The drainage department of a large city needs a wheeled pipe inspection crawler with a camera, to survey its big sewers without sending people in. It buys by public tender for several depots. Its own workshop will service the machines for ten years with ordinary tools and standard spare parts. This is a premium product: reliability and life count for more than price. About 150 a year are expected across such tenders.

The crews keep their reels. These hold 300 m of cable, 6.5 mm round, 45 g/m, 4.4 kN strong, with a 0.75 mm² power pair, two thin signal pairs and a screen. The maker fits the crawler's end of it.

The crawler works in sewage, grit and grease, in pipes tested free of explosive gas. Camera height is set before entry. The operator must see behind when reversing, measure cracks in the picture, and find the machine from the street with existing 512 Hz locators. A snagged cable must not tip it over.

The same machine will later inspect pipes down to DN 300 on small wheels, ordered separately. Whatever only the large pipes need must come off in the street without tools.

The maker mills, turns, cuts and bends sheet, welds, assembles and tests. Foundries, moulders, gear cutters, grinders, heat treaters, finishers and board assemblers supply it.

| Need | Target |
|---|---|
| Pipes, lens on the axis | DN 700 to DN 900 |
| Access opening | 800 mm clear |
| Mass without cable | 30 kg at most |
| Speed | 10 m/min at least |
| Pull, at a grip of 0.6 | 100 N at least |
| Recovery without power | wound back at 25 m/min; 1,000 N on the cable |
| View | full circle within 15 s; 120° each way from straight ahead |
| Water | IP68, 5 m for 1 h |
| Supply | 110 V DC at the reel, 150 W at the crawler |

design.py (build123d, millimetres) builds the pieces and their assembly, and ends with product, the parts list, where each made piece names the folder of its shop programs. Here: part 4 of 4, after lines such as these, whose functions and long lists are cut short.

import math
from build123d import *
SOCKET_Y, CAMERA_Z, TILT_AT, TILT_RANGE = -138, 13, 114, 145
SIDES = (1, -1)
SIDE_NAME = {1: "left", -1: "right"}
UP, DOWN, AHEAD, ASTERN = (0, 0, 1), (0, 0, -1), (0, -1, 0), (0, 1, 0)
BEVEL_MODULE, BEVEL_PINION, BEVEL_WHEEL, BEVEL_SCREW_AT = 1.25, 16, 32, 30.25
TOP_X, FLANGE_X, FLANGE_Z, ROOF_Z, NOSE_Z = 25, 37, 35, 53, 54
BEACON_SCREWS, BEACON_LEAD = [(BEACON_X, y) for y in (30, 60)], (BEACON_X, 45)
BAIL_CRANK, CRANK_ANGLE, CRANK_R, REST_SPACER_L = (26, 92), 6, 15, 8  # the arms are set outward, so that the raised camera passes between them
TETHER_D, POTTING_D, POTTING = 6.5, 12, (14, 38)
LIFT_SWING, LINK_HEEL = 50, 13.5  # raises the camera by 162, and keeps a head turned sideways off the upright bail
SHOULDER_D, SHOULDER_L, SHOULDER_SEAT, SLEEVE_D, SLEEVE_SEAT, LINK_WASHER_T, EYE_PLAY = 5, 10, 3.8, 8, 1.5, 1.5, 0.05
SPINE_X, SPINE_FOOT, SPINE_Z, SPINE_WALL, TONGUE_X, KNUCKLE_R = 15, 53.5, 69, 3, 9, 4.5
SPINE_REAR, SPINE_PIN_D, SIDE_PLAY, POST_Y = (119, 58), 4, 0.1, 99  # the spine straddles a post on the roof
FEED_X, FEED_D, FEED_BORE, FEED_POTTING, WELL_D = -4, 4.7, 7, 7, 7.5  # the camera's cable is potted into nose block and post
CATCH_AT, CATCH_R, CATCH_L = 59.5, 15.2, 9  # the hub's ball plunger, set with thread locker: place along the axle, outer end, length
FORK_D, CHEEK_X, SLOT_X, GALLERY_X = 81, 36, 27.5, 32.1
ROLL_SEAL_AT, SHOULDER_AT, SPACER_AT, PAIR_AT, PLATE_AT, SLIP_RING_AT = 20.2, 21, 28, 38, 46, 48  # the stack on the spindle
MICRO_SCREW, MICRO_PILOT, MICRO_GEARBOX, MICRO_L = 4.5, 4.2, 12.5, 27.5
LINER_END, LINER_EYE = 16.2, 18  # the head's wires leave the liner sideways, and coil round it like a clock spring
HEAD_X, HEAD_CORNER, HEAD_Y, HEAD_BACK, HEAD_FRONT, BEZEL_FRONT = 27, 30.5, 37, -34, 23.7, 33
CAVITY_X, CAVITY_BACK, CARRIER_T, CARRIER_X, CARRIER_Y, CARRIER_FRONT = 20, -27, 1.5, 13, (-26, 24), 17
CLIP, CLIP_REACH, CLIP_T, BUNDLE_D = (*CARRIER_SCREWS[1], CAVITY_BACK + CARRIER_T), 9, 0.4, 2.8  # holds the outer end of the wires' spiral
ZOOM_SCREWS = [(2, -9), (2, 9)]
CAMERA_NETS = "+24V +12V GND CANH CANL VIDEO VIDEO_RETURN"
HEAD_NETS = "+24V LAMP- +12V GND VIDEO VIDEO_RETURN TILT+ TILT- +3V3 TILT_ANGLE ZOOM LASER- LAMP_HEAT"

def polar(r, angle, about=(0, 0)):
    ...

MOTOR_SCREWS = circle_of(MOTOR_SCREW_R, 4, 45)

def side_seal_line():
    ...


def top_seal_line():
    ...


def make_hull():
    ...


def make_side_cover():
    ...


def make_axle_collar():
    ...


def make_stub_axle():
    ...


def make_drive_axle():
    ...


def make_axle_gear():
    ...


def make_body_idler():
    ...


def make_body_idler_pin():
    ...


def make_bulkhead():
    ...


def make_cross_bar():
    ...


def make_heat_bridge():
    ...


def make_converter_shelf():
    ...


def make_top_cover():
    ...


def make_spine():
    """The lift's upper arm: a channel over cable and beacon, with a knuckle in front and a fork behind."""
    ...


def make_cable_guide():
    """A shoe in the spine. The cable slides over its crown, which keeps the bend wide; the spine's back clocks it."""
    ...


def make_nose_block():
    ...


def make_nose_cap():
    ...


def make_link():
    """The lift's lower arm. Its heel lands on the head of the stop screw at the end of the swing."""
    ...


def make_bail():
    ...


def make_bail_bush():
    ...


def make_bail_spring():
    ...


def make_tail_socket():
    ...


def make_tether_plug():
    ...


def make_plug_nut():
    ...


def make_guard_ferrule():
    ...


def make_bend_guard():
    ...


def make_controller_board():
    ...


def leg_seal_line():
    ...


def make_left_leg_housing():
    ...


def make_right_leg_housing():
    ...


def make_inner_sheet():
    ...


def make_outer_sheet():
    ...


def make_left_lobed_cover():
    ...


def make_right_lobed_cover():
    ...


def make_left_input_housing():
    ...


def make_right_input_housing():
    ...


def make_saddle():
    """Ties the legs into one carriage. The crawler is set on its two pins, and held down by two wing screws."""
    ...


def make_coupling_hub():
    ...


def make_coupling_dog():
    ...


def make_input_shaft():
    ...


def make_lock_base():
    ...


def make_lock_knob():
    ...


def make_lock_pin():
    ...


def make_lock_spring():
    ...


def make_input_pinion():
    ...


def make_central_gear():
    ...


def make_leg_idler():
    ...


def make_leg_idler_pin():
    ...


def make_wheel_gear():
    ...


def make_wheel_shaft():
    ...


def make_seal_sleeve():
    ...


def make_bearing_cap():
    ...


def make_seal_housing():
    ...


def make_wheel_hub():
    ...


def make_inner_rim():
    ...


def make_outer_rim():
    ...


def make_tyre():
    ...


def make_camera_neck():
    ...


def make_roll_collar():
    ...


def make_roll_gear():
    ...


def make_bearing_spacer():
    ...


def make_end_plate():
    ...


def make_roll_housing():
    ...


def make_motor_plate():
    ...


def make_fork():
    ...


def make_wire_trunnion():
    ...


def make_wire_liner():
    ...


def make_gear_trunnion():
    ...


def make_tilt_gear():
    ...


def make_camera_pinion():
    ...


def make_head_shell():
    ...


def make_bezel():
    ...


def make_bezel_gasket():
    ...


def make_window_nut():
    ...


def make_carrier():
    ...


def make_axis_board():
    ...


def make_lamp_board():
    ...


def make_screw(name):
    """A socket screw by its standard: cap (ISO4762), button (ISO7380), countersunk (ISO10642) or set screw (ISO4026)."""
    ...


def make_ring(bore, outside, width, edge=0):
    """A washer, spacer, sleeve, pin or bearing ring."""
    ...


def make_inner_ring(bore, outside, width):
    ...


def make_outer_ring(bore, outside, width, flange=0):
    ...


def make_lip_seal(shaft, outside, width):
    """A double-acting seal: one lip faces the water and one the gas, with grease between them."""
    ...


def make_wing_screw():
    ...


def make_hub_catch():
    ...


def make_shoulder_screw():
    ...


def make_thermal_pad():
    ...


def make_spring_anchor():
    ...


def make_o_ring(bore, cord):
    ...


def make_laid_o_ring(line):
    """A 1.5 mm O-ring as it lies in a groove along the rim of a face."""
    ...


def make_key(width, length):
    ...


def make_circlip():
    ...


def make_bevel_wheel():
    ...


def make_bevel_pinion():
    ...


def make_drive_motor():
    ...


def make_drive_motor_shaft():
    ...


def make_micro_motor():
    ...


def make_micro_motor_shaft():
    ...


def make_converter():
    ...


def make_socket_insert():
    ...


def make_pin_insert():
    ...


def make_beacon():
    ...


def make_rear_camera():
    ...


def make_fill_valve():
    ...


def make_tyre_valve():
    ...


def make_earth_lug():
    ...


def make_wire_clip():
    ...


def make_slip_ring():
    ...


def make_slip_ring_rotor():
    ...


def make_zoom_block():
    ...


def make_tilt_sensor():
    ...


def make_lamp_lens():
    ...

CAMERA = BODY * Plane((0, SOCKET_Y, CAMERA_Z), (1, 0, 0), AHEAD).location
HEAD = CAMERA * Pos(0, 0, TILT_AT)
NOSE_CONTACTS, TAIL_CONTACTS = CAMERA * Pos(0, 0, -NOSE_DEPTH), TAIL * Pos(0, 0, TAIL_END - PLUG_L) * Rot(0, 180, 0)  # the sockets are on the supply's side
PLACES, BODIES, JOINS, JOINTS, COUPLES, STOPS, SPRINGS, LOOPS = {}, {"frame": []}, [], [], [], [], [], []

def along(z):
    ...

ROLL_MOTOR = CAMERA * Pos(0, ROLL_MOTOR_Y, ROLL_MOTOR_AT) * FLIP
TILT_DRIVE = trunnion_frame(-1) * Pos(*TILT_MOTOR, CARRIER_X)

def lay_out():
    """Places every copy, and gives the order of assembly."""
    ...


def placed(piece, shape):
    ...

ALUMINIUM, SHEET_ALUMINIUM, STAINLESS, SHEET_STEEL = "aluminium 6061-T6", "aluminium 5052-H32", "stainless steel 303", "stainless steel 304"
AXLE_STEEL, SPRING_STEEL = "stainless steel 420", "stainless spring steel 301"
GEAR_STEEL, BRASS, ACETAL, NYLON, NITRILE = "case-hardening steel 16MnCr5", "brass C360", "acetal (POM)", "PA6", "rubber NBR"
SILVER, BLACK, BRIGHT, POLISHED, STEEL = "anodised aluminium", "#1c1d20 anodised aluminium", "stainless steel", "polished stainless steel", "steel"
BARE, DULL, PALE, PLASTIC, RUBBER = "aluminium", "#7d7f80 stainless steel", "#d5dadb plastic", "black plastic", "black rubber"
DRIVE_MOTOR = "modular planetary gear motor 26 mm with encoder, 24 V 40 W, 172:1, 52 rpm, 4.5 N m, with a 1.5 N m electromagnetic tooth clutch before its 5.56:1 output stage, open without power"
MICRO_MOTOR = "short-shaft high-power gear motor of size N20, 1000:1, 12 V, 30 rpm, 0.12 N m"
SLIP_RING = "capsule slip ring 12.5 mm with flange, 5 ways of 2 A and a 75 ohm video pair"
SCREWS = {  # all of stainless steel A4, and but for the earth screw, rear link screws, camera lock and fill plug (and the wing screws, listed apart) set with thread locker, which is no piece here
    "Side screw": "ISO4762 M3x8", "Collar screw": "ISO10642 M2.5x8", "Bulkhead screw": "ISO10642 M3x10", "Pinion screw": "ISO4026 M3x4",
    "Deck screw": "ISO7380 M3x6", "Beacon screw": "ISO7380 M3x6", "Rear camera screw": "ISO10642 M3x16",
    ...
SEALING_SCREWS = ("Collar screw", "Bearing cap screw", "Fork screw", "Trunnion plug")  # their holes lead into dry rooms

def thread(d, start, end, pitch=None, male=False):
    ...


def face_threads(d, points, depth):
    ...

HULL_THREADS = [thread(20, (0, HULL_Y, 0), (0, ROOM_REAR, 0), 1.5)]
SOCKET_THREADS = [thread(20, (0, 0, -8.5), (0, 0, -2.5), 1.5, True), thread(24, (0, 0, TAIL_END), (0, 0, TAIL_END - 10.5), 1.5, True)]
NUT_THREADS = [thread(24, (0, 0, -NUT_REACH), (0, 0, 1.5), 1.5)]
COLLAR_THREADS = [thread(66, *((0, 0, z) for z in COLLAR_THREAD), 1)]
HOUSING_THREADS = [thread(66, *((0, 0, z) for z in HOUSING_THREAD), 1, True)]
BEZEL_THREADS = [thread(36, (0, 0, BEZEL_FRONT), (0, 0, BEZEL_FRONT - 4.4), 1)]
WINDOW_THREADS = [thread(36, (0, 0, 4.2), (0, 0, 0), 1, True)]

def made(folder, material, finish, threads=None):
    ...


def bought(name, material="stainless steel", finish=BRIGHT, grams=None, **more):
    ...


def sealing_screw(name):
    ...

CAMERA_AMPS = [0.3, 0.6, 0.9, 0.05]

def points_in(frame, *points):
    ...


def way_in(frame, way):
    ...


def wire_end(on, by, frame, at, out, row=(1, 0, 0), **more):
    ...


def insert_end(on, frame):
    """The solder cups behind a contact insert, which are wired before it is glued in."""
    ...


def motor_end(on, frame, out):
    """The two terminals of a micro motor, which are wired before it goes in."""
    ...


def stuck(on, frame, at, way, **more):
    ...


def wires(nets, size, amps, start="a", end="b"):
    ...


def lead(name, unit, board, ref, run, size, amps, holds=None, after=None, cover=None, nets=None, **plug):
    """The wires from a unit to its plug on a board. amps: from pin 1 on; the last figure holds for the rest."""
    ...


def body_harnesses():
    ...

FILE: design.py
def camera_harnesses():
    axis, lamp, amps = "Axis board-1", "Lamp board-1", CAMERA_AMPS
    via, in_head = (lambda *points, frame=frame: points_in(frame, *points) for frame in (CAMERA, HEAD))
    wall = -CARRIER_X - CARRIER_T
    gripped = lambda by, at, way: {"by": by, "at": in_head(at)[0], "along": way_in(HEAD, way), "after": "Wire clip-1"}
    spiral = [(LINER_EYE, *polar(r, 45 * k - 90)) for k, r in enumerate((9.5, 10, 10.5, 11, 11.5, 13, 16, 20), 1)]  # winds and unwinds as the head tilts, and so is not twisted
    coil = [(*polar(4.6, 90 * k), 3 * k - 4) for k in range(9)]  # long enough to solder the insert 28 outside the neck, once the slip ring is in
    return [{"name": "Neck", "after": "Pin insert-2",
             "ends": {"a": insert_end("Pin insert-2", NOSE_CONTACTS), "b": wire_end("Slip ring-1", "lead", CAMERA, (0, 0, SLIP_RING_AT - 19), DOWN)},
             "runs": [["a", 78, *via(*coil), "b"]], "wires": wires(CAMERA_NETS, "AWG28", amps)},
            lead("Rotor", wire_end("Slip ring rotor-1", "lead", CAMERA, (0, 0, SLIP_RING_AT + 3), UP), axis, "J1", [32, *via((3, 4, 58), (10, 14, 60))], "AWG28", amps, fitted_in_place=True),
            lead("Roll motor", motor_end("Micro motor-1", ROLL_MOTOR, 1), axis, "J2", [28, *via((-4, 19.5, 66), (-10, 20, 64))], "AWG30", [0.3]),
            lead("Head link", {"board": axis, "ref": "J3", "after": axis}, lamp, "J1",
                 [87, *via((26, 0, 59.5), (GALLERY_X, 0, 66), (GALLERY_X, 0, TILT_AT - 8)), *in_head((27, 0, 0), (22, 0, 0)), "liner",
                  110, *in_head(*spiral), "clip", 90, *in_head((16, 26, -16), (17, 25, 4), (10, 22, 8), (9, 20, -8), (4, 19, -4))],
                 "AWG32", [0.3, 0.25, 0.25, 0.25, 0.02, 0.02, 0.3, 0.3, 0.04],
                 {"liner": gripped("Wire liner-1", (LINER_EYE, 0, -4.2), DOWN), "clip": gripped("Wire clip-1", (CLIP[0] + CLIP_REACH, CLIP[1], CLIP[2] + BUNDLE_D / 2 + CLIP_T), (0, 1, 0))},
                 "@trunnion", nets=HEAD_NETS.replace("+12V", "+12V_FUSED>+12V"), fitted_in_place=True),
            lead("Zoom block", wire_end("Zoom block-1", "JST SH 5", HEAD, (1, 15, -12), (0, 1, 0), after="Zoom block-1"), lamp, "J2",
                 [80, *in_head((3, 25, -19), (12, 26, -20), (13, 26, -6), (3, 26, 4))], "AWG30", [0.25, 0.25, 0.02], after="@optics"),
            lead("Tilt motor", motor_end("Micro motor-2", TILT_DRIVE, -1), lamp, "J3", [58, *in_head((16, -26, 0), (12, -26, -10), (9.4, -27, 2))],
                 "AWG30", [0.3], after="@optics"),
            lead("Tilt sensor", wire_end("Tilt sensor-1", "lead", HEAD, (wall - 0.8, 9, 0), (0, 1, 0), UP), lamp, "J4",
                 [13, "wall", 66, *in_head((-13, 26.5, -2), (-8, 24, -14), (-7, 19, -8), (-8, 19, 6))], "AWG32", [0.02], {"wall": stuck("Carrier-1", HEAD, (wall - 0.8, 21, 0), (0, 1, 0), after="Tilt sensor-1")}, "@optics")]


if __name__ == "__main__":
    order = lay_out()
    assembly = Compound(children=[
        *placed("Hull", make_hull()),  # Hull
        *placed("Side cover", make_side_cover()),  # Side cover
        *placed("Axle collar", make_axle_collar()),  # Axle collar
        *placed("Stub axle", make_stub_axle()),  # Stub axle
        *placed("Drive axle", make_drive_axle()),  # Drive axle
        *placed("Axle gear", make_axle_gear()),  # Axle gear
        *placed("Body idler", make_body_idler()),  # Body idler
        *placed("Body idler pin", make_body_idler_pin()),  # Body idler pin
        *placed("Bulkhead", make_bulkhead()),  # Bulkhead
        *placed("Cross bar", make_cross_bar()),  # Cross bar
        *placed("Heat bridge", make_heat_bridge()),  # Heat bridge
        *placed("Converter shelf", make_converter_shelf()),  # Converter shelf
        *placed("Top cover", make_top_cover()),  # Top cover
        *placed("Spine", make_spine()),  # Spine
        *placed("Cable guide", make_cable_guide()),  # Cable guide
        *placed("Nose block", make_nose_block()),  # Nose block
        *placed("Nose cap", make_nose_cap()),  # Nose cap
        *placed("Link", make_link()),  # Link
        *placed("Bail", make_bail()),  # Bail
        *placed("Bail bush", make_bail_bush()),  # Bail bush
        *placed("Bail spring", make_bail_spring()),  # Bail spring
        *placed("Tail socket", make_tail_socket()),  # Tail socket
        *placed("Tether plug", make_tether_plug()),  # Tether plug
        *placed("Plug nut", make_plug_nut()),  # Plug nut
        *placed("Guard ferrule", make_guard_ferrule()),  # Guard ferrule
        *placed("Controller board", make_controller_board()),  # Controller board
        *placed("Left leg housing", make_left_leg_housing()),  # Left leg housing
        *placed("Right leg housing", make_right_leg_housing()),  # Right leg housing
        *placed("Inner sheet", make_inner_sheet()),  # Inner sheet
        *placed("Outer sheet", make_outer_sheet()),  # Outer sheet
        *placed("Left lobed cover", make_left_lobed_cover()),  # Left lobed cover
        *placed("Right lobed cover", make_right_lobed_cover()),  # Right lobed cover
        *placed("Left input housing", make_left_input_housing()),  # Left input housing
        *placed("Right input housing", make_right_input_housing()),  # Right input housing
        *placed("Saddle", make_saddle()),  # Saddle
        *placed("Coupling hub", make_coupling_hub()),  # Coupling hub
        *placed("Coupling dog", make_coupling_dog()),  # Coupling dog
        *placed("Input shaft", make_input_shaft()),  # Input shaft
        *placed("Lock knob", make_lock_knob()),  # Lock knob
        *placed("Lock base", make_lock_base()),  # Lock base
        *placed("Lock pin", make_lock_pin()),  # Lock pin
        *placed("Lock spring", make_lock_spring()),  # Lock spring
        *placed("Input pinion", make_input_pinion()),  # Input pinion
        *placed("Central gear", make_central_gear()),  # Central gear
        *placed("Leg idler", make_leg_idler()),  # Leg idler
        *placed("Leg idler pin", make_leg_idler_pin()),  # Leg idler pin
        *placed("Wheel gear", make_wheel_gear()),  # Wheel gear
        *placed("Wheel shaft", make_wheel_shaft()),  # Wheel shaft
        *placed("Seal sleeve", make_seal_sleeve()),  # Seal sleeve
        *placed("Bearing cap", make_bearing_cap()),  # Bearing cap
        *placed("Seal housing", make_seal_housing()),  # Seal housing
        *placed("Wheel hub", make_wheel_hub()),  # Wheel hub
        *placed("Inner rim", make_inner_rim()),  # Inner rim
        *placed("Outer rim", make_outer_rim()),  # Outer rim
        *placed("Camera neck", make_camera_neck()),  # Camera neck
        *placed("Roll collar", make_roll_collar()),  # Roll collar
        *placed("Roll gear", make_roll_gear()),  # Roll gear
        *placed("Bearing spacer", make_bearing_spacer()),  # Bearing spacer
        *placed("End plate", make_end_plate()),  # End plate
        *placed("Roll housing", make_roll_housing()),  # Roll housing
        *placed("Motor plate", make_motor_plate()),  # Motor plate
        *placed("Fork", make_fork()),  # Fork
        *placed("Wire trunnion", make_wire_trunnion()),  # Wire trunnion
        *placed("Wire liner", make_wire_liner()),  # Wire liner
        *placed("Gear trunnion", make_gear_trunnion()),  # Gear trunnion
        *placed("Tilt gear", make_tilt_gear()),  # Tilt gear
        *placed("Camera pinion", make_camera_pinion()),  # Camera pinion
        *placed("Head shell", make_head_shell()),  # Head shell
        *placed("Bezel", make_bezel()),  # Bezel
        *placed("Bezel gasket", make_bezel_gasket()),  # Bezel gasket
        *placed("Window nut", make_window_nut()),  # Window nut
        *placed("Carrier", make_carrier()),  # Carrier
        *placed("Axis board", make_axis_board()),  # Axis board
        *placed("Lamp board", make_lamp_board()),  # Lamp board
        *placed("Wall bearing inner ring", make_inner_ring(10, 19, 5)),  # Wall bearing inner ring
        *placed("Wall bearing outer ring", make_outer_ring(10, 19, 5, 21)),  # Wall bearing outer ring
        *placed("Journal bearing inner ring", make_inner_ring(12, 24, 6)),  # Journal bearing inner ring
        *placed("Journal bearing outer ring", make_outer_ring(12, 24, 6)),  # Journal bearing outer ring
        *placed("Pinion bearing inner ring", make_inner_ring(10, 22, 6)),  # Pinion bearing inner ring
        *placed("Pinion bearing outer ring", make_outer_ring(10, 22, 6)),  # Pinion bearing outer ring
        *placed("Input bearing inner ring", make_inner_ring(15, 28, 7)),  # Input bearing inner ring
        *placed("Input bearing outer ring", make_outer_ring(15, 28, 7)),  # Input bearing outer ring
        *placed("Wheel bearing inner ring", make_inner_ring(15, 32, 9)),  # Wheel bearing inner ring
        *placed("Wheel bearing outer ring", make_outer_ring(15, 32, 9)),  # Wheel bearing outer ring
        *placed("Neck bearing inner ring", make_inner_ring(25, 37, 7)),  # Neck bearing inner ring
        *placed("Neck bearing outer ring", make_outer_ring(25, 37, 7)),  # Neck bearing outer ring
        *placed("Roll bearing inner ring", make_inner_ring(25, 32, 4)),  # Roll bearing inner ring
        *placed("Roll bearing outer ring", make_outer_ring(25, 32, 4)),  # Roll bearing outer ring
        *placed("Tilt bearing inner ring", make_inner_ring(10, 15, 3)),  # Tilt bearing inner ring
        *placed("Tilt bearing outer ring", make_outer_ring(10, 15, 3)),  # Tilt bearing outer ring
        *placed("Body needle cup", make_ring(8.04, 12, 8, 0.3)),  # Body needle cup
        *placed("Leg needle cup", make_ring(12.04, 16, 10, 0.3)),  # Leg needle cup
        *placed("Camera key", make_ring(0, 3, 14, 0.3)),  # Camera key
        *placed("Belly pin", make_ring(0, 6, 14, 0.6)),  # Belly pin
        *placed("Dowel", make_ring(0, 4, 10, 0.4)),  # Dowel
        *placed("Apex dowel", make_ring(0, 3, 32, 0.3)),  # Apex dowel
        *placed("Spine pin", make_ring(0, SPINE_PIN_D, 2 * SPINE_X, 0.4)),  # Spine pin
        *placed("Knuckle pin", make_ring(0, SPINE_PIN_D, 2 * TOP_X, 0.4)),  # Knuckle pin
        *placed("Spring anchor", make_spring_anchor()),  # Spring anchor
        *placed("Belly screw", make_wing_screw()),  # Belly screw
        *placed("Small key", make_key(3, 14)),  # Small key
        *placed("Stub key", make_key(4, 10)),  # Stub key
        *placed("Axle gear key", make_key(4, 8)),  # Axle gear key
        *placed("Leg gear key", make_key(5, 10)),  # Leg gear key
        *placed("Hub key", make_key(5, 25)),  # Hub key
        *placed("Circlip", make_circlip()),  # Circlip
        *placed("Link spacer", make_ring(5.3, 8, 3)),  # Link spacer
        *placed("Rest spacer", make_ring(5.3, 8, REST_SPACER_L)),  # Rest spacer
        *placed("Link sleeve", make_ring(6.2, SLEEVE_D, 4, 0.1)),  # Link sleeve
        *placed("Link washer", make_ring(6.4, 14, LINK_WASHER_T)),  # Link washer
        *placed("Dog washer", make_ring(4.3, 12, 1)),  # Dog washer
        *placed("Wheel washer", make_ring(6.6, 22, 2)),  # Wheel washer
        *placed("Hub washer", make_ring(5.3, 10, 1)),  # Hub washer
        *placed("Thrust washer", make_ring(10.2, 20, 0.4)),  # Thrust washer
        *placed("Roll tolerance ring", make_ring(27.97, 30.03, 4)),  # Roll tolerance ring
        *placed("Tilt tolerance ring", make_ring(7.97, 9.03, 4)),  # Tilt tolerance ring
        *placed("Earth lug", make_earth_lug()),  # Earth lug
        *placed("Wire clip", make_wire_clip()),  # Wire clip
        *placed("Earth lock washer", make_ring(3.1, 6.2, 0.8)),  # Earth lock washer
        *placed("Potting", make_ring(TETHER_D, POTTING_D - 0.04, POTTING[1] - POTTING[0])),  # Potting
        *placed("Feed potting", make_ring(FEED_D, FEED_BORE - 0.04, FEED_POTTING)),  # Feed potting
        *placed("Well potting", make_ring(0, WELL_D - 0.04, FEED_POTTING)),  # Well potting
        *placed("Thermal pad", make_thermal_pad()),  # Thermal pad
        *placed("Axle seal", make_lip_seal(12, 19, 3)),  # Axle seal
        *placed("Input seal", make_lip_seal(18, 26, 5)),  # Input seal
        *placed("Wheel seal", make_lip_seal(20, 30, 7)),  # Wheel seal
        *placed("Roll seal", make_lip_seal(28, 35, 4)),  # Roll seal
        *placed("Tilt seal", make_lip_seal(10, 15, 3)),  # Tilt seal
        *placed("Side seal", make_laid_o_ring(side_seal_line())),  # Side seal
        *placed("Top seal", make_laid_o_ring(top_seal_line())),  # Top seal
        *placed("Leg seal", make_laid_o_ring(leg_seal_line())),  # Leg seal
        *placed("Collar seal", make_o_ring(47, 1)),  # Collar seal
        *placed("Rear camera seal", make_o_ring(7.5, 1.5)),  # Rear camera seal
        *placed("Input housing seal", make_o_ring(33, 1.5)),  # Input housing seal
        *placed("Cap seal", make_o_ring(48.5, 1)),  # Cap seal
        *placed("Foot seal", make_o_ring(33, 2.5)),  # Foot seal
        *placed("Apex seal", make_o_ring(26, 2.5)),  # Apex seal
        *placed("Lock pin seal", make_o_ring(2.5, 1)),  # Lock pin seal
        *placed("Beacon seal", make_o_ring(6, 1)),  # Beacon seal
        *placed("Tail seal", make_o_ring(22.5, 1.5)),  # Tail seal
        *placed("Tether plug seal", make_o_ring(16.5, 1.5)),  # Tether plug seal
        *placed("Camera plug seal", make_o_ring(21.5, 1.5)),  # Camera plug seal
        *placed("Housing seal", make_o_ring(65.5, 1.5)),  # Housing seal
        *placed("Fork seal", make_o_ring(71, 1)),  # Fork seal
        *placed("Trunnion seal", make_o_ring(20, 1)),  # Trunnion seal
        *placed("Gland seal", make_o_ring(9.8, 1)),  # Gland seal
        *placed("Window seal", make_o_ring(27, 1.5)),  # Window seal
        *placed("Fill plug seal", make_ring(4.6, 9, 1)),  # Fill plug seal
        *placed("Fill valve seal", make_ring(5.7, 10, 1)),  # Fill valve seal
        *placed("Fill valve", make_fill_valve()),  # Fill valve
        *placed("Check valve", make_ring(1, 2.5, 5.5, 0.2)),  # Check valve
        *placed("Tyre", make_tyre()),  # Tyre
        *placed("Bend guard", make_bend_guard()),  # Bend guard
        *placed("Tyre valve", make_tyre_valve()),  # Tyre valve
        *placed("Bevel wheel", make_bevel_wheel()),  # Bevel wheel
        *placed("Bevel pinion", make_bevel_pinion()),  # Bevel pinion
        *placed("Drive motor", make_drive_motor()),  # Drive motor
        *placed("Drive motor shaft", make_drive_motor_shaft()),  # Drive motor shaft
        *placed("Micro motor", make_micro_motor()),  # Micro motor
        *placed("Micro motor shaft", make_micro_motor_shaft()),  # Micro motor shaft
        *placed("Converter", make_converter()),  # Converter
        *placed("Socket insert", make_socket_insert()),  # Socket insert
        *placed("Pin insert", make_pin_insert()),  # Pin insert
        *placed("Beacon", make_beacon()),  # Beacon
        *placed("Rear camera", make_rear_camera()),  # Rear camera
        *placed("Slip ring", make_slip_ring()),  # Slip ring
        *placed("Slip ring rotor", make_slip_ring_rotor()),  # Slip ring rotor
        *placed("Roll magnet", make_ring(8, 12, 4)),  # Roll magnet
        *placed("Tilt magnet", make_ring(2, 6, 3)),  # Tilt magnet
        *placed("Tilt sensor", make_tilt_sensor()),  # Tilt sensor
        *placed("Zoom block", make_zoom_block()),  # Zoom block
        *placed("Window", make_ring(0, 34.8, 2, 0.2)),  # Window
        *placed("Lamp lens", make_lamp_lens()),  # Lamp lens
        *placed("Laser", make_ring(0, 3.3, 7, 0.3)),  # Laser
        *placed("Laser window", make_ring(0, 5, 1, 0.1)),  # Laser window
        *placed("Side screw", make_screw(SCREWS["Side screw"])),  # Side screw
        *placed("Collar screw", make_screw(SCREWS["Collar screw"])),  # Collar screw
        *placed("Bulkhead screw", make_screw(SCREWS["Bulkhead screw"])),  # Bulkhead screw
        *placed("Pinion screw", make_screw(SCREWS["Pinion screw"])),  # Pinion screw
        *placed("Deck screw", make_screw(SCREWS["Deck screw"])),  # Deck screw
        *placed("Beacon screw", make_screw(SCREWS["Beacon screw"])),  # Beacon screw
        *placed("Rear camera screw", make_screw(SCREWS["Rear camera screw"])),  # Rear camera screw
        *placed("Bail rest", make_screw(SCREWS["Bail rest"])),  # Bail rest
        *placed("Lift stop", make_screw(SCREWS["Lift stop"])),  # Lift stop
        *placed("Front link screw", make_shoulder_screw()),  # Front link screw
        *placed("Rear link screw", make_screw(SCREWS["Rear link screw"])),  # Rear link screw
        *placed("Spine screw", make_screw(SCREWS["Spine screw"])),  # Spine screw
        *placed("Top screw", make_screw(SCREWS["Top screw"])),  # Top screw
        *placed("Stern screw", make_screw(SCREWS["Stern screw"])),  # Stern screw
        *placed("Cap screw", make_screw(SCREWS["Cap screw"])),  # Cap screw
        *placed("Camera lock", make_screw(SCREWS["Camera lock"])),  # Camera lock
        *placed("Hub catch", make_hub_catch()),  # Hub catch
        *placed("Input screw", make_screw(SCREWS["Input screw"])),  # Input screw
        *placed("Sheet screw", make_screw(SCREWS["Sheet screw"])),  # Sheet screw
        *placed("Lobed screw", make_screw(SCREWS["Lobed screw"])),  # Lobed screw
        *placed("Knob screw", make_screw(SCREWS["Knob screw"])),  # Knob screw
        *placed("Bearing cap screw", make_screw(SCREWS["Bearing cap screw"])),  # Bearing cap screw
        *placed("Seal housing screw", make_screw(SCREWS["Seal housing screw"])),  # Seal housing screw
        *placed("Saddle screw", make_screw(SCREWS["Saddle screw"])),  # Saddle screw
        *placed("Rim screw", make_screw(SCREWS["Rim screw"])),  # Rim screw
        *placed("Hub screw", make_screw(SCREWS["Hub screw"])),  # Hub screw
        *placed("Wheel screw", make_screw(SCREWS["Wheel screw"])),  # Wheel screw
        *placed("End plate screw", make_screw(SCREWS["End plate screw"])),  # End plate screw
        *placed("Slip ring screw", make_screw(SCREWS["Slip ring screw"])),  # Slip ring screw
        *placed("Micro motor screw", make_screw(SCREWS["Micro motor screw"])),  # Micro motor screw
        *placed("Board screw", make_screw(SCREWS["Board screw"])),  # Board screw
        *placed("Fork screw", make_screw(SCREWS["Fork screw"])),  # Fork screw
        *placed("Trunnion screw", make_screw(SCREWS["Trunnion screw"])),  # Trunnion screw
        *placed("Trunnion plug", make_screw(SCREWS["Trunnion plug"])),  # Trunnion plug
        *placed("Zoom screw", make_screw(SCREWS["Zoom screw"])),  # Zoom screw
        *placed("Carrier screw", make_screw(SCREWS["Carrier screw"])),  # Carrier screw

        *placed("Clip screw", make_screw(SCREWS["Clip screw"])),  # Clip screw
        *placed("Bezel screw", make_screw(SCREWS["Bezel screw"])),  # Bezel screw
        *placed("Fill plug", make_screw(SCREWS["Fill plug"])),  # Fill plug
        *placed("Bail screw", make_screw(SCREWS["Bail screw"])),  # Bail screw
        *placed("Shelf screw", make_screw(SCREWS["Shelf screw"])),  # Shelf screw
        *placed("Converter screw", make_screw(SCREWS["Converter screw"])),  # Converter screw
        *placed("Earth screw", make_screw(SCREWS["Earth screw"])),  # Earth screw
        *placed("Stop pin", make_screw(SCREWS["Stop pin"])),  # Stop pin
        *placed("Motor plate screw", make_screw(SCREWS["Motor plate screw"])),  # Motor plate screw
        *placed("Lock base screw", make_screw(SCREWS["Lock base screw"])),  # Lock base screw
        *placed("Dog screw", make_screw(SCREWS["Dog screw"])),  # Dog screw
        *placed("Motor screw", make_screw(SCREWS["Motor screw"])),  # Motor screw
    ])

    product = {
        "name": "Sewer inspection crawler on its large-pipe carriage",
        "yearly": 150,
        "pieces": {
            "Hull": made("hull", ALUMINIUM, SILVER, HULL_THREADS),
            "Side cover": made("side_cover", ALUMINIUM, SILVER),
            "Axle collar": made("axle_collar", STAINLESS, BRIGHT),
            "Stub axle": made("stub_axle", AXLE_STEEL, BRIGHT),
            "Drive axle": made("drive_axle", AXLE_STEEL, BRIGHT),
            "Axle gear": made("axle_gear", GEAR_STEEL, STEEL),
            "Body idler": made("body_idler", GEAR_STEEL, STEEL),
            "Body idler pin": made("body_idler_pin", GEAR_STEEL, STEEL),
            "Bulkhead": made("bulkhead", ALUMINIUM, BARE),
            "Cross bar": made("cross_bar", ALUMINIUM, BARE),
            "Heat bridge": made("heat_bridge", ALUMINIUM, BARE),
            "Converter shelf": made("converter_shelf", SHEET_ALUMINIUM, BARE),
            "Top cover": made("top_cover", ALUMINIUM, SILVER),
            "Spine": made("spine", STAINLESS, POLISHED),
            "Cable guide": made("cable_guide", ALUMINIUM, SILVER),
            "Nose block": made("nose_block", ALUMINIUM, SILVER),
            "Nose cap": made("nose_cap", ALUMINIUM, BLACK),
            "Link": made("link", SHEET_STEEL, BRIGHT),
            "Bail": made("bail", SPRING_STEEL, POLISHED),
            "Bail bush": made("bail_bush", STAINLESS, BRIGHT),
            "Bail spring": made("bail_spring", SHEET_STEEL, BRIGHT),
            "Tail socket": made("tail_socket", STAINLESS, BRIGHT, SOCKET_THREADS),
            "Tether plug": made("tether_plug", STAINLESS, BRIGHT),
            "Plug nut": made("plug_nut", STAINLESS, BRIGHT, NUT_THREADS),
            "Guard ferrule": made("guard_ferrule", STAINLESS, BRIGHT),
            "Controller board": made("controller_board", "FR4", "green"),
            "Left leg housing": made("left_leg_housing", ALUMINIUM, BLACK),
            "Right leg housing": made("right_leg_housing", ALUMINIUM, BLACK),
            "Inner sheet": made("inner_sheet", SHEET_STEEL, DULL),
            "Outer sheet": made("outer_sheet", SHEET_STEEL, DULL),
            "Left lobed cover": made("left_lobed_cover", ALUMINIUM, SILVER),
            "Right lobed cover": made("right_lobed_cover", ALUMINIUM, SILVER),
            "Left input housing": made("left_input_housing", ALUMINIUM, SILVER),
            "Right input housing": made("right_input_housing", ALUMINIUM, SILVER),
            "Saddle": made("saddle", ALUMINIUM, "#7d7f80 anodised aluminium"),
            "Coupling hub": made("coupling_hub", AXLE_STEEL, BRIGHT),
            "Coupling dog": made("coupling_dog", AXLE_STEEL, BRIGHT),
            "Input shaft": made("input_shaft", AXLE_STEEL, BRIGHT),
            "Lock knob": made("lock_knob", ALUMINIUM, BLACK),
            "Lock base": made("lock_base", SHEET_ALUMINIUM, BLACK),
            "Lock pin": made("lock_pin", STAINLESS, BRIGHT),
            "Lock spring": made("lock_spring", SHEET_STEEL, BRIGHT),
            "Input pinion": made("input_pinion", GEAR_STEEL, STEEL),
            "Central gear": made("central_gear", GEAR_STEEL, STEEL),
            "Leg idler": made("leg_idler", GEAR_STEEL, STEEL),
            "Leg idler pin": made("leg_idler_pin", GEAR_STEEL, STEEL),
            "Wheel gear": made("wheel_gear", GEAR_STEEL, STEEL),
            "Wheel shaft": made("wheel_shaft", STAINLESS, BRIGHT),
            "Seal sleeve": made("seal_sleeve", AXLE_STEEL, BRIGHT),
            "Bearing cap": made("bearing_cap", ALUMINIUM, SILVER),
            "Seal housing": made("seal_housing", ALUMINIUM, SILVER),
            "Wheel hub": made("wheel_hub", STAINLESS, BRIGHT),
            "Inner rim": made("inner_rim", ACETAL, PALE),
            "Outer rim": made("outer_rim", ACETAL, PALE),
            "Camera neck": made("camera_neck", AXLE_STEEL, BRIGHT),
            "Roll collar": made("roll_collar", ALUMINIUM, BLACK, COLLAR_THREADS),
            "Roll gear": made("roll_gear", BRASS, "brass"),
            "Bearing spacer": made("bearing_spacer", STAINLESS, BRIGHT),
            "End plate": made("end_plate", STAINLESS, BRIGHT),
            "Roll housing": made("roll_housing", ALUMINIUM, SILVER, HOUSING_THREADS),
            "Motor plate": made("motor_plate", SHEET_ALUMINIUM, BARE),
            "Fork": made("fork", ALUMINIUM, SILVER),
            "Wire trunnion": made("wire_trunnion", AXLE_STEEL, BRIGHT),
            "Wire liner": made("wire_liner", NYLON, "white plastic"),
            "Gear trunnion": made("gear_trunnion", AXLE_STEEL, BRIGHT),
            "Tilt gear": made("tilt_gear", BRASS, "brass"),
            "Camera pinion": made("camera_pinion", BRASS, "brass"),
            "Head shell": made("head_shell", ALUMINIUM, SILVER),
            "Bezel": made("bezel", ALUMINIUM, BLACK, BEZEL_THREADS),
            "Bezel gasket": made("bezel_gasket", NITRILE, RUBBER),
            "Window nut": made("window_nut", ALUMINIUM, BLACK, WINDOW_THREADS),
            "Carrier": made("carrier", SHEET_ALUMINIUM, BARE),
            "Axis board": made("axis_board", "FR4", "green"),
            "Lamp board": made("lamp_board", "FR4", "green"),
            "Wall bearing inner ring": bought("flanged ball bearing F6800, 10 x 19 x 5", "steel", STEEL, 2),
            "Wall bearing outer ring": bought("flanged ball bearing F6800, 10 x 19 x 5", "steel", STEEL, 4),
            "Journal bearing inner ring": bought("BEARING 6901", "steel", STEEL),
            "Journal bearing outer ring": bought("BEARING 6901", "steel", STEEL),
            "Pinion bearing inner ring": bought("BEARING 6900", "steel", STEEL),
            "Pinion bearing outer ring": bought("BEARING 6900", "steel", STEEL),
            "Input bearing inner ring": bought("BEARING 6902", "steel", STEEL),
            "Input bearing outer ring": bought("BEARING 6902", "steel", STEEL),
            "Wheel bearing inner ring": bought("BEARING 6002", "steel", STEEL),
            "Wheel bearing outer ring": bought("BEARING 6002", "steel", STEEL),
            "Neck bearing inner ring": bought("BEARING 6805", "steel", STEEL),
            "Neck bearing outer ring": bought("BEARING 6805", "steel", STEEL),
            "Roll bearing inner ring": bought("thin section ball bearing 6705, 25 x 32 x 4", "steel", STEEL, 3),
            "Roll bearing outer ring": bought("thin section ball bearing 6705, 25 x 32 x 4", "steel", STEEL, 4),
            "Tilt bearing inner ring": bought("thin section ball bearing 6700, 10 x 15 x 3", "steel", STEEL, 0.6),
            "Tilt bearing outer ring": bought("thin section ball bearing 6700, 10 x 15 x 3", "steel", STEEL, 0.8),
            "Body needle cup": bought("drawn cup needle bearing HK0808, 8 x 12 x 8", "steel", STEEL, 2.7),
            "Leg needle cup": bought("drawn cup needle bearing HK1210, 12 x 16 x 10", "steel", STEEL, 4.6),
            "Camera key": bought("ISO2338 3x14"),
            "Belly pin": bought("ISO2338 6x14"),
            "Dowel": bought("ISO2338 4x10"),
            "Apex dowel": bought("ISO2338 3x32"),
            "Spine pin": bought("ISO2338 4x30"),
            "Knuckle pin": bought("ISO2338 4x50"),
            "Spring anchor": bought("grooved pin with neck DIN 1469 C 3 x 8, stainless", grams=0.4),
            "Belly screw": bought("wing screw DIN 316 M5x12, stainless", threads=[thread(5, (0, 0, 0), (0, 0, -12), male=True)]),
            "Hub catch": bought("spring plunger M4 x 9 with a 2.5 mm ball, 10 N, stainless", grams=0.7, threads=[thread(4, (0, 0, 0), (0, 0, -CATCH_L), male=True)]),
            "Small key": bought("parallel key DIN6885 A 3 x 3 x 14, steel C45", "steel", STEEL, 0.95),
            "Stub key": bought("parallel key DIN6885 A 4 x 4 x 10, tempered stainless 1.4057", grams=1.15),
            "Axle gear key": bought("parallel key DIN6885 A 4 x 4 x 8, steel C45", "steel", STEEL, 0.9),
            "Leg gear key": bought("parallel key DIN6885 A 5 x 5 x 10, steel C45", "steel", STEEL, 1.8),
            "Hub key": bought("parallel key DIN6885 A 5 x 5 x 25, stainless", grams=4.7),
            "Circlip": bought("shaft circlip DIN 471 10 x 1, groove 9.6 x 1.1", "spring steel", "blackened steel", 0.4, flexible=True),
            "Link spacer": bought("spacer sleeve 5.3 x 8 x 3, stainless", grams=0.7),
            "Rest spacer": bought("spacer sleeve 5.3 x 8 x 8, stainless", grams=1.8),
            "Link sleeve": bought("dowel bush 6.2 x 8 h7 x 4, stainless", grams=0.6),
            "Link washer": bought("conical spring washer DIN 6796 6.4 x 14 x 1.5, stainless", grams=1.4),  # pressed flat
            "Front link screw": bought("shoulder screw 5 x 10 with M4, stainless", grams=4, threads=[thread(4, (0, 0, -2), (0, 0, -8), male=True)]),
            "Dog washer": bought("large washer ISO 7093 4.3 x 12 x 1, stainless", grams=0.8),
            "Wheel washer": bought("large washer DIN 440 6.6 x 22 x 2, stainless", grams=5.4),
            "Hub washer": bought("ISO7089 M5"),
            "Thrust washer": bought("PTFE shim washer 10.2 x 20 x 0.4", "PTFE", "white plastic", 0.2),
            "Roll tolerance ring": bought("tolerance ring 28 x 30 x 4, slips at 0.6 N m, stainless", grams=0.6),
            "Tilt tolerance ring": bought("tolerance ring 8 x 9 x 4, slips at 0.5 N m, stainless", grams=0.2),
            "Earth lug": bought("crimp ring terminal M3, 0.5 to 1.5 mm2, tinned", "copper", "nickel", 0.6),
            "Wire clip": bought("nylon P-clip for a 3 mm bundle, M3", "PA6", "white plastic", 0.1),
            "Earth lock washer": bought("spring lock washer M3, DIN 127 B, 3.1 x 6.2 x 0.8", grams=0.11),
            "Potting": bought("epoxy potting compound", "resin", PLASTIC, 3),
            "Feed potting": bought("soft polyurethane potting compound", "resin", PLASTIC, 0.2),
            "Well potting": bought("soft polyurethane casting compound", "resin", PLASTIC, 0.35),
            "Thermal pad": bought("silicone thermal gap pad 42 x 14 x 0.5, 6 W/mK", "silicone", "grey rubber", 0.9),
            "Axle seal": bought("double-acting rotary lip seal 12 x 19 x 3, 1 bar each way, NBR", NITRILE, RUBBER, 1),
            "Input seal": bought("double-acting rotary lip seal 18 x 26 x 5, 1 bar each way, NBR", NITRILE, RUBBER, 2.5),
            "Wheel seal": bought("double-acting rotary lip seal 20 x 30 x 7, 1 bar each way, NBR", NITRILE, RUBBER, 5),
            "Roll seal": bought("double-acting rotary lip seal 28 x 35 x 4, 1 bar each way, NBR", NITRILE, RUBBER, 3),
            "Tilt seal": bought("double-acting rotary lip seal 10 x 15 x 3, 1 bar each way, NBR", NITRILE, RUBBER, 0.6),
            "Side seal": bought("O-ring 189 x 1.5, NBR", NITRILE, RUBBER, 1),
            "Top seal": bought("O-ring 166 x 1.5, NBR", NITRILE, RUBBER, 1),
            "Leg seal": bought("O-ring 350 x 1.5, NBR", NITRILE, RUBBER, 2.4),
            "Collar seal": bought("ORING 47x1", NITRILE, RUBBER),
            "Rear camera seal": bought("ORING 7.5x1.5", NITRILE, RUBBER),
            "Input housing seal": bought("ORING 33x1.5", NITRILE, RUBBER),
            "Cap seal": bought("ORING 48.5x1", NITRILE, RUBBER),
            "Foot seal": bought("ORING 33x2.5", NITRILE, RUBBER),
            "Apex seal": bought("ORING 26x2.5", NITRILE, RUBBER),
            "Lock pin seal": bought("ORING 2.5x1", NITRILE, RUBBER),
            "Beacon seal": bought("ORING 6x1", NITRILE, RUBBER),
            "Tail seal": bought("ORING 22.5x1.5", NITRILE, RUBBER),
            "Tether plug seal": bought("ORING 16.5x1.5", NITRILE, RUBBER),
            "Camera plug seal": bought("ORING 21.5x1.5", NITRILE, RUBBER),
            "Housing seal": bought("ORING 65.5x1.5", NITRILE, RUBBER),
            "Fork seal": bought("ORING 71x1", NITRILE, RUBBER),
            "Trunnion seal": bought("ORING 20x1", NITRILE, RUBBER),
            "Gland seal": bought("ORING 9.8x1", NITRILE, RUBBER),
            "Window seal": bought("ORING 27x1.5", NITRILE, RUBBER),
            "Fill plug seal": bought("bonded seal M4, 4.6 x 9 x 1, stainless", grams=0.3),
            "Fill valve seal": bought("bonded seal M5, 5.7 x 10 x 1, stainless", grams=0.35),
            "Fill valve": bought("gas fill valve M5 with sealing cap", grams=4, threads=[thread(5, (0, 0, 0), (0, 0, -8), male=True)]),
            "Check valve": bought("press-in miniature check valve 2.5 mm, stainless", grams=0.15),
            "Tyre": bought("knobby pneumatic tyre 2.50-4 with inner tube, 224 x 66", "rubber", "#2b2d2e rubber", 650),
            "Bend guard": bought("reinforced rubber hose 14 x 7, 160 long", "rubber", "#4a4d50 rubber", 22),
            "Tyre valve": bought("rubber-covered tyre valve with cap", "rubber", RUBBER, 4),
            "Bevel wheel": bought("straight bevel gear, module 1.25, 32 teeth, hardened", "steel", STEEL, 50),
            "Bevel pinion": bought("straight bevel pinion, module 1.25, 16 teeth, D bore, hardened", "steel", STEEL, 21, threads=[thread(3, (0, 6, BEVEL_SCREW_AT), (0, 2.6, BEVEL_SCREW_AT))]),
            "Drive motor": bought(DRIVE_MOTOR, "steel", "blackened steel", 355, threads=face_threads(2.5, MOTOR_SCREWS, -5)),
            "Drive motor shaft": bought(DRIVE_MOTOR, "steel", STEEL, 6.5),
            "Micro motor": bought(MICRO_MOTOR, "steel", "zinc steel", 8.5, threads=face_threads(1.6, [(s * MICRO_SCREW, 0) for s in SIDES], -1.5)),
            "Micro motor shaft": bought(MICRO_MOTOR, "steel", STEEL, 0.55),
            "Converter": bought("isolated quarter brick DC converter with leads, 110 V (43 to 160) to 24 V, 150 W", "aluminium", BLACK, 68),
            "Socket insert": bought("7-way contact insert, sockets, 14 mm with a flat, 200 V 5 A", "PBT-GF30", PLASTIC, 3),
            "Pin insert": bought("7-way contact insert, pins, 14 mm with a flat, 200 V 5 A", "PBT-GF30", PLASTIC, 3),
            "Beacon": bought("potted 512 Hz sonde coil on a ferrite rod, 12 V 1 W", "resin", PLASTIC, 35, threads=face_threads(3, BEACON_SCREWS, 4)),
            "Rear camera": bought("sealed colour rear camera with lamps and a 10 mm O-ring spigot, 12 V 2 W", "aluminium", BLACK, 14, threads=[thread(3, (s * 24, 0, 0), (s * 17, 0, 0)) for s in SIDES]),
            "Slip ring": bought(SLIP_RING, "aluminium", BLACK, 9),
            "Slip ring rotor": bought(SLIP_RING, "PBT-GF30", PLASTIC, 1),
            "Roll magnet": bought("ring magnet 12 x 8 x 4, magnetised across, neodymium", "neodymium magnet", "nickel", 1.88),
            "Tilt magnet": bought("ring magnet 6 x 2 x 3, magnetised across, neodymium", "neodymium magnet", "nickel", 0.57),
            "Tilt sensor": bought("magnetic angle sensor module with leads, 3.3 V", "FR4", "green", 0.5),
            "Zoom block": bought("colour zoom camera block, 10x optical, 12 V 2.5 W", "PC", PLASTIC, 75, threads=face_threads(2.5, ZOOM_SCREWS, 5)),
            "Window": bought("sapphire window 34.8 x 2", "glass", "clear", 7.6),
            "Lamp lens": bought("TIR LED lens 8 mm, wide beam", "acrylic", "clear", 0.3),
            "Laser": bought("red dot laser module 3.3 x 7 mm, 3 V 1 mW", "brass", "nickel", 0.4),
            "Laser window": bought("sapphire window 5 x 1", "glass", "clear", 0.08),
            **{piece: sealing_screw(name) if piece in SEALING_SCREWS else bought(name) for piece, name in SCREWS.items()},
        },
        "bodies": BODIES,
        "joins": JOINS,
        "joints": JOINTS,
        "loops": LOOPS,
        "couples": COUPLES,
        "stops": STOPS,
        "springs": SPRINGS,
        "rolls": {"along": AHEAD, "wheels": [[f"{side} {end} wheel", f"Tyre-{2 * i + k + 1}"] for i, side in enumerate(SIDE_NAME.values()) for k, end in enumerate(("front", "rear"))]},
        # Wheels: 4.5 N m through 2:1 and 1.5:1, peak at the drivers' current limit. Camera: 0.12 N m through 80:18 and 72:18, peak where the gears slip.
        "drives": [*({"joint": f"{side} front wheel", "by": [f"Drive motor-{n}", f"Drive motor shaft-{n}"], "rated": 11, "peak": 12.7, "speed": 104} for n, side in enumerate(SIDE_NAME.values(), 1)),
                   {"joint": "camera roll", "by": ["Micro motor-1", "Micro motor shaft-1"], "rated": 0.48, "peak": 0.6, "speed": 29},
                   {"joint": "camera tilt", "by": ["Micro motor-2", "Micro motor shaft-2"], "rated": 0.43, "peak": 0.5, "speed": 33}],
        "tools": [{"on": "Window-1", "at": (HEAD * along(BEZEL_FRONT)).position, "payload_kg": 0}],
        "harnesses": body_harnesses() + camera_harnesses(),
        "order": order,
        "show": [{"move": {"lift": LIFT_SWING}, "seconds": 1.2}, {"move": {"roll": 300}, "seconds": 1.6, "steady": True}, {"light": True, "seconds": 0.3},
                 {"move": {"camera tilt": -90}, "seconds": 1}, {"move": {"camera roll": 360}, "seconds": 2.2}, {"move": {"camera tilt": 70}, "seconds": 1.2},
                 {"move": {"camera tilt": 0, "roll": 0}, "seconds": 1.6}, {"move": {"lift": 0}, "seconds": 1}],
        "spec": {"grams": 23000, "volts": 110, "watts": 150, "ip": 68},
    }
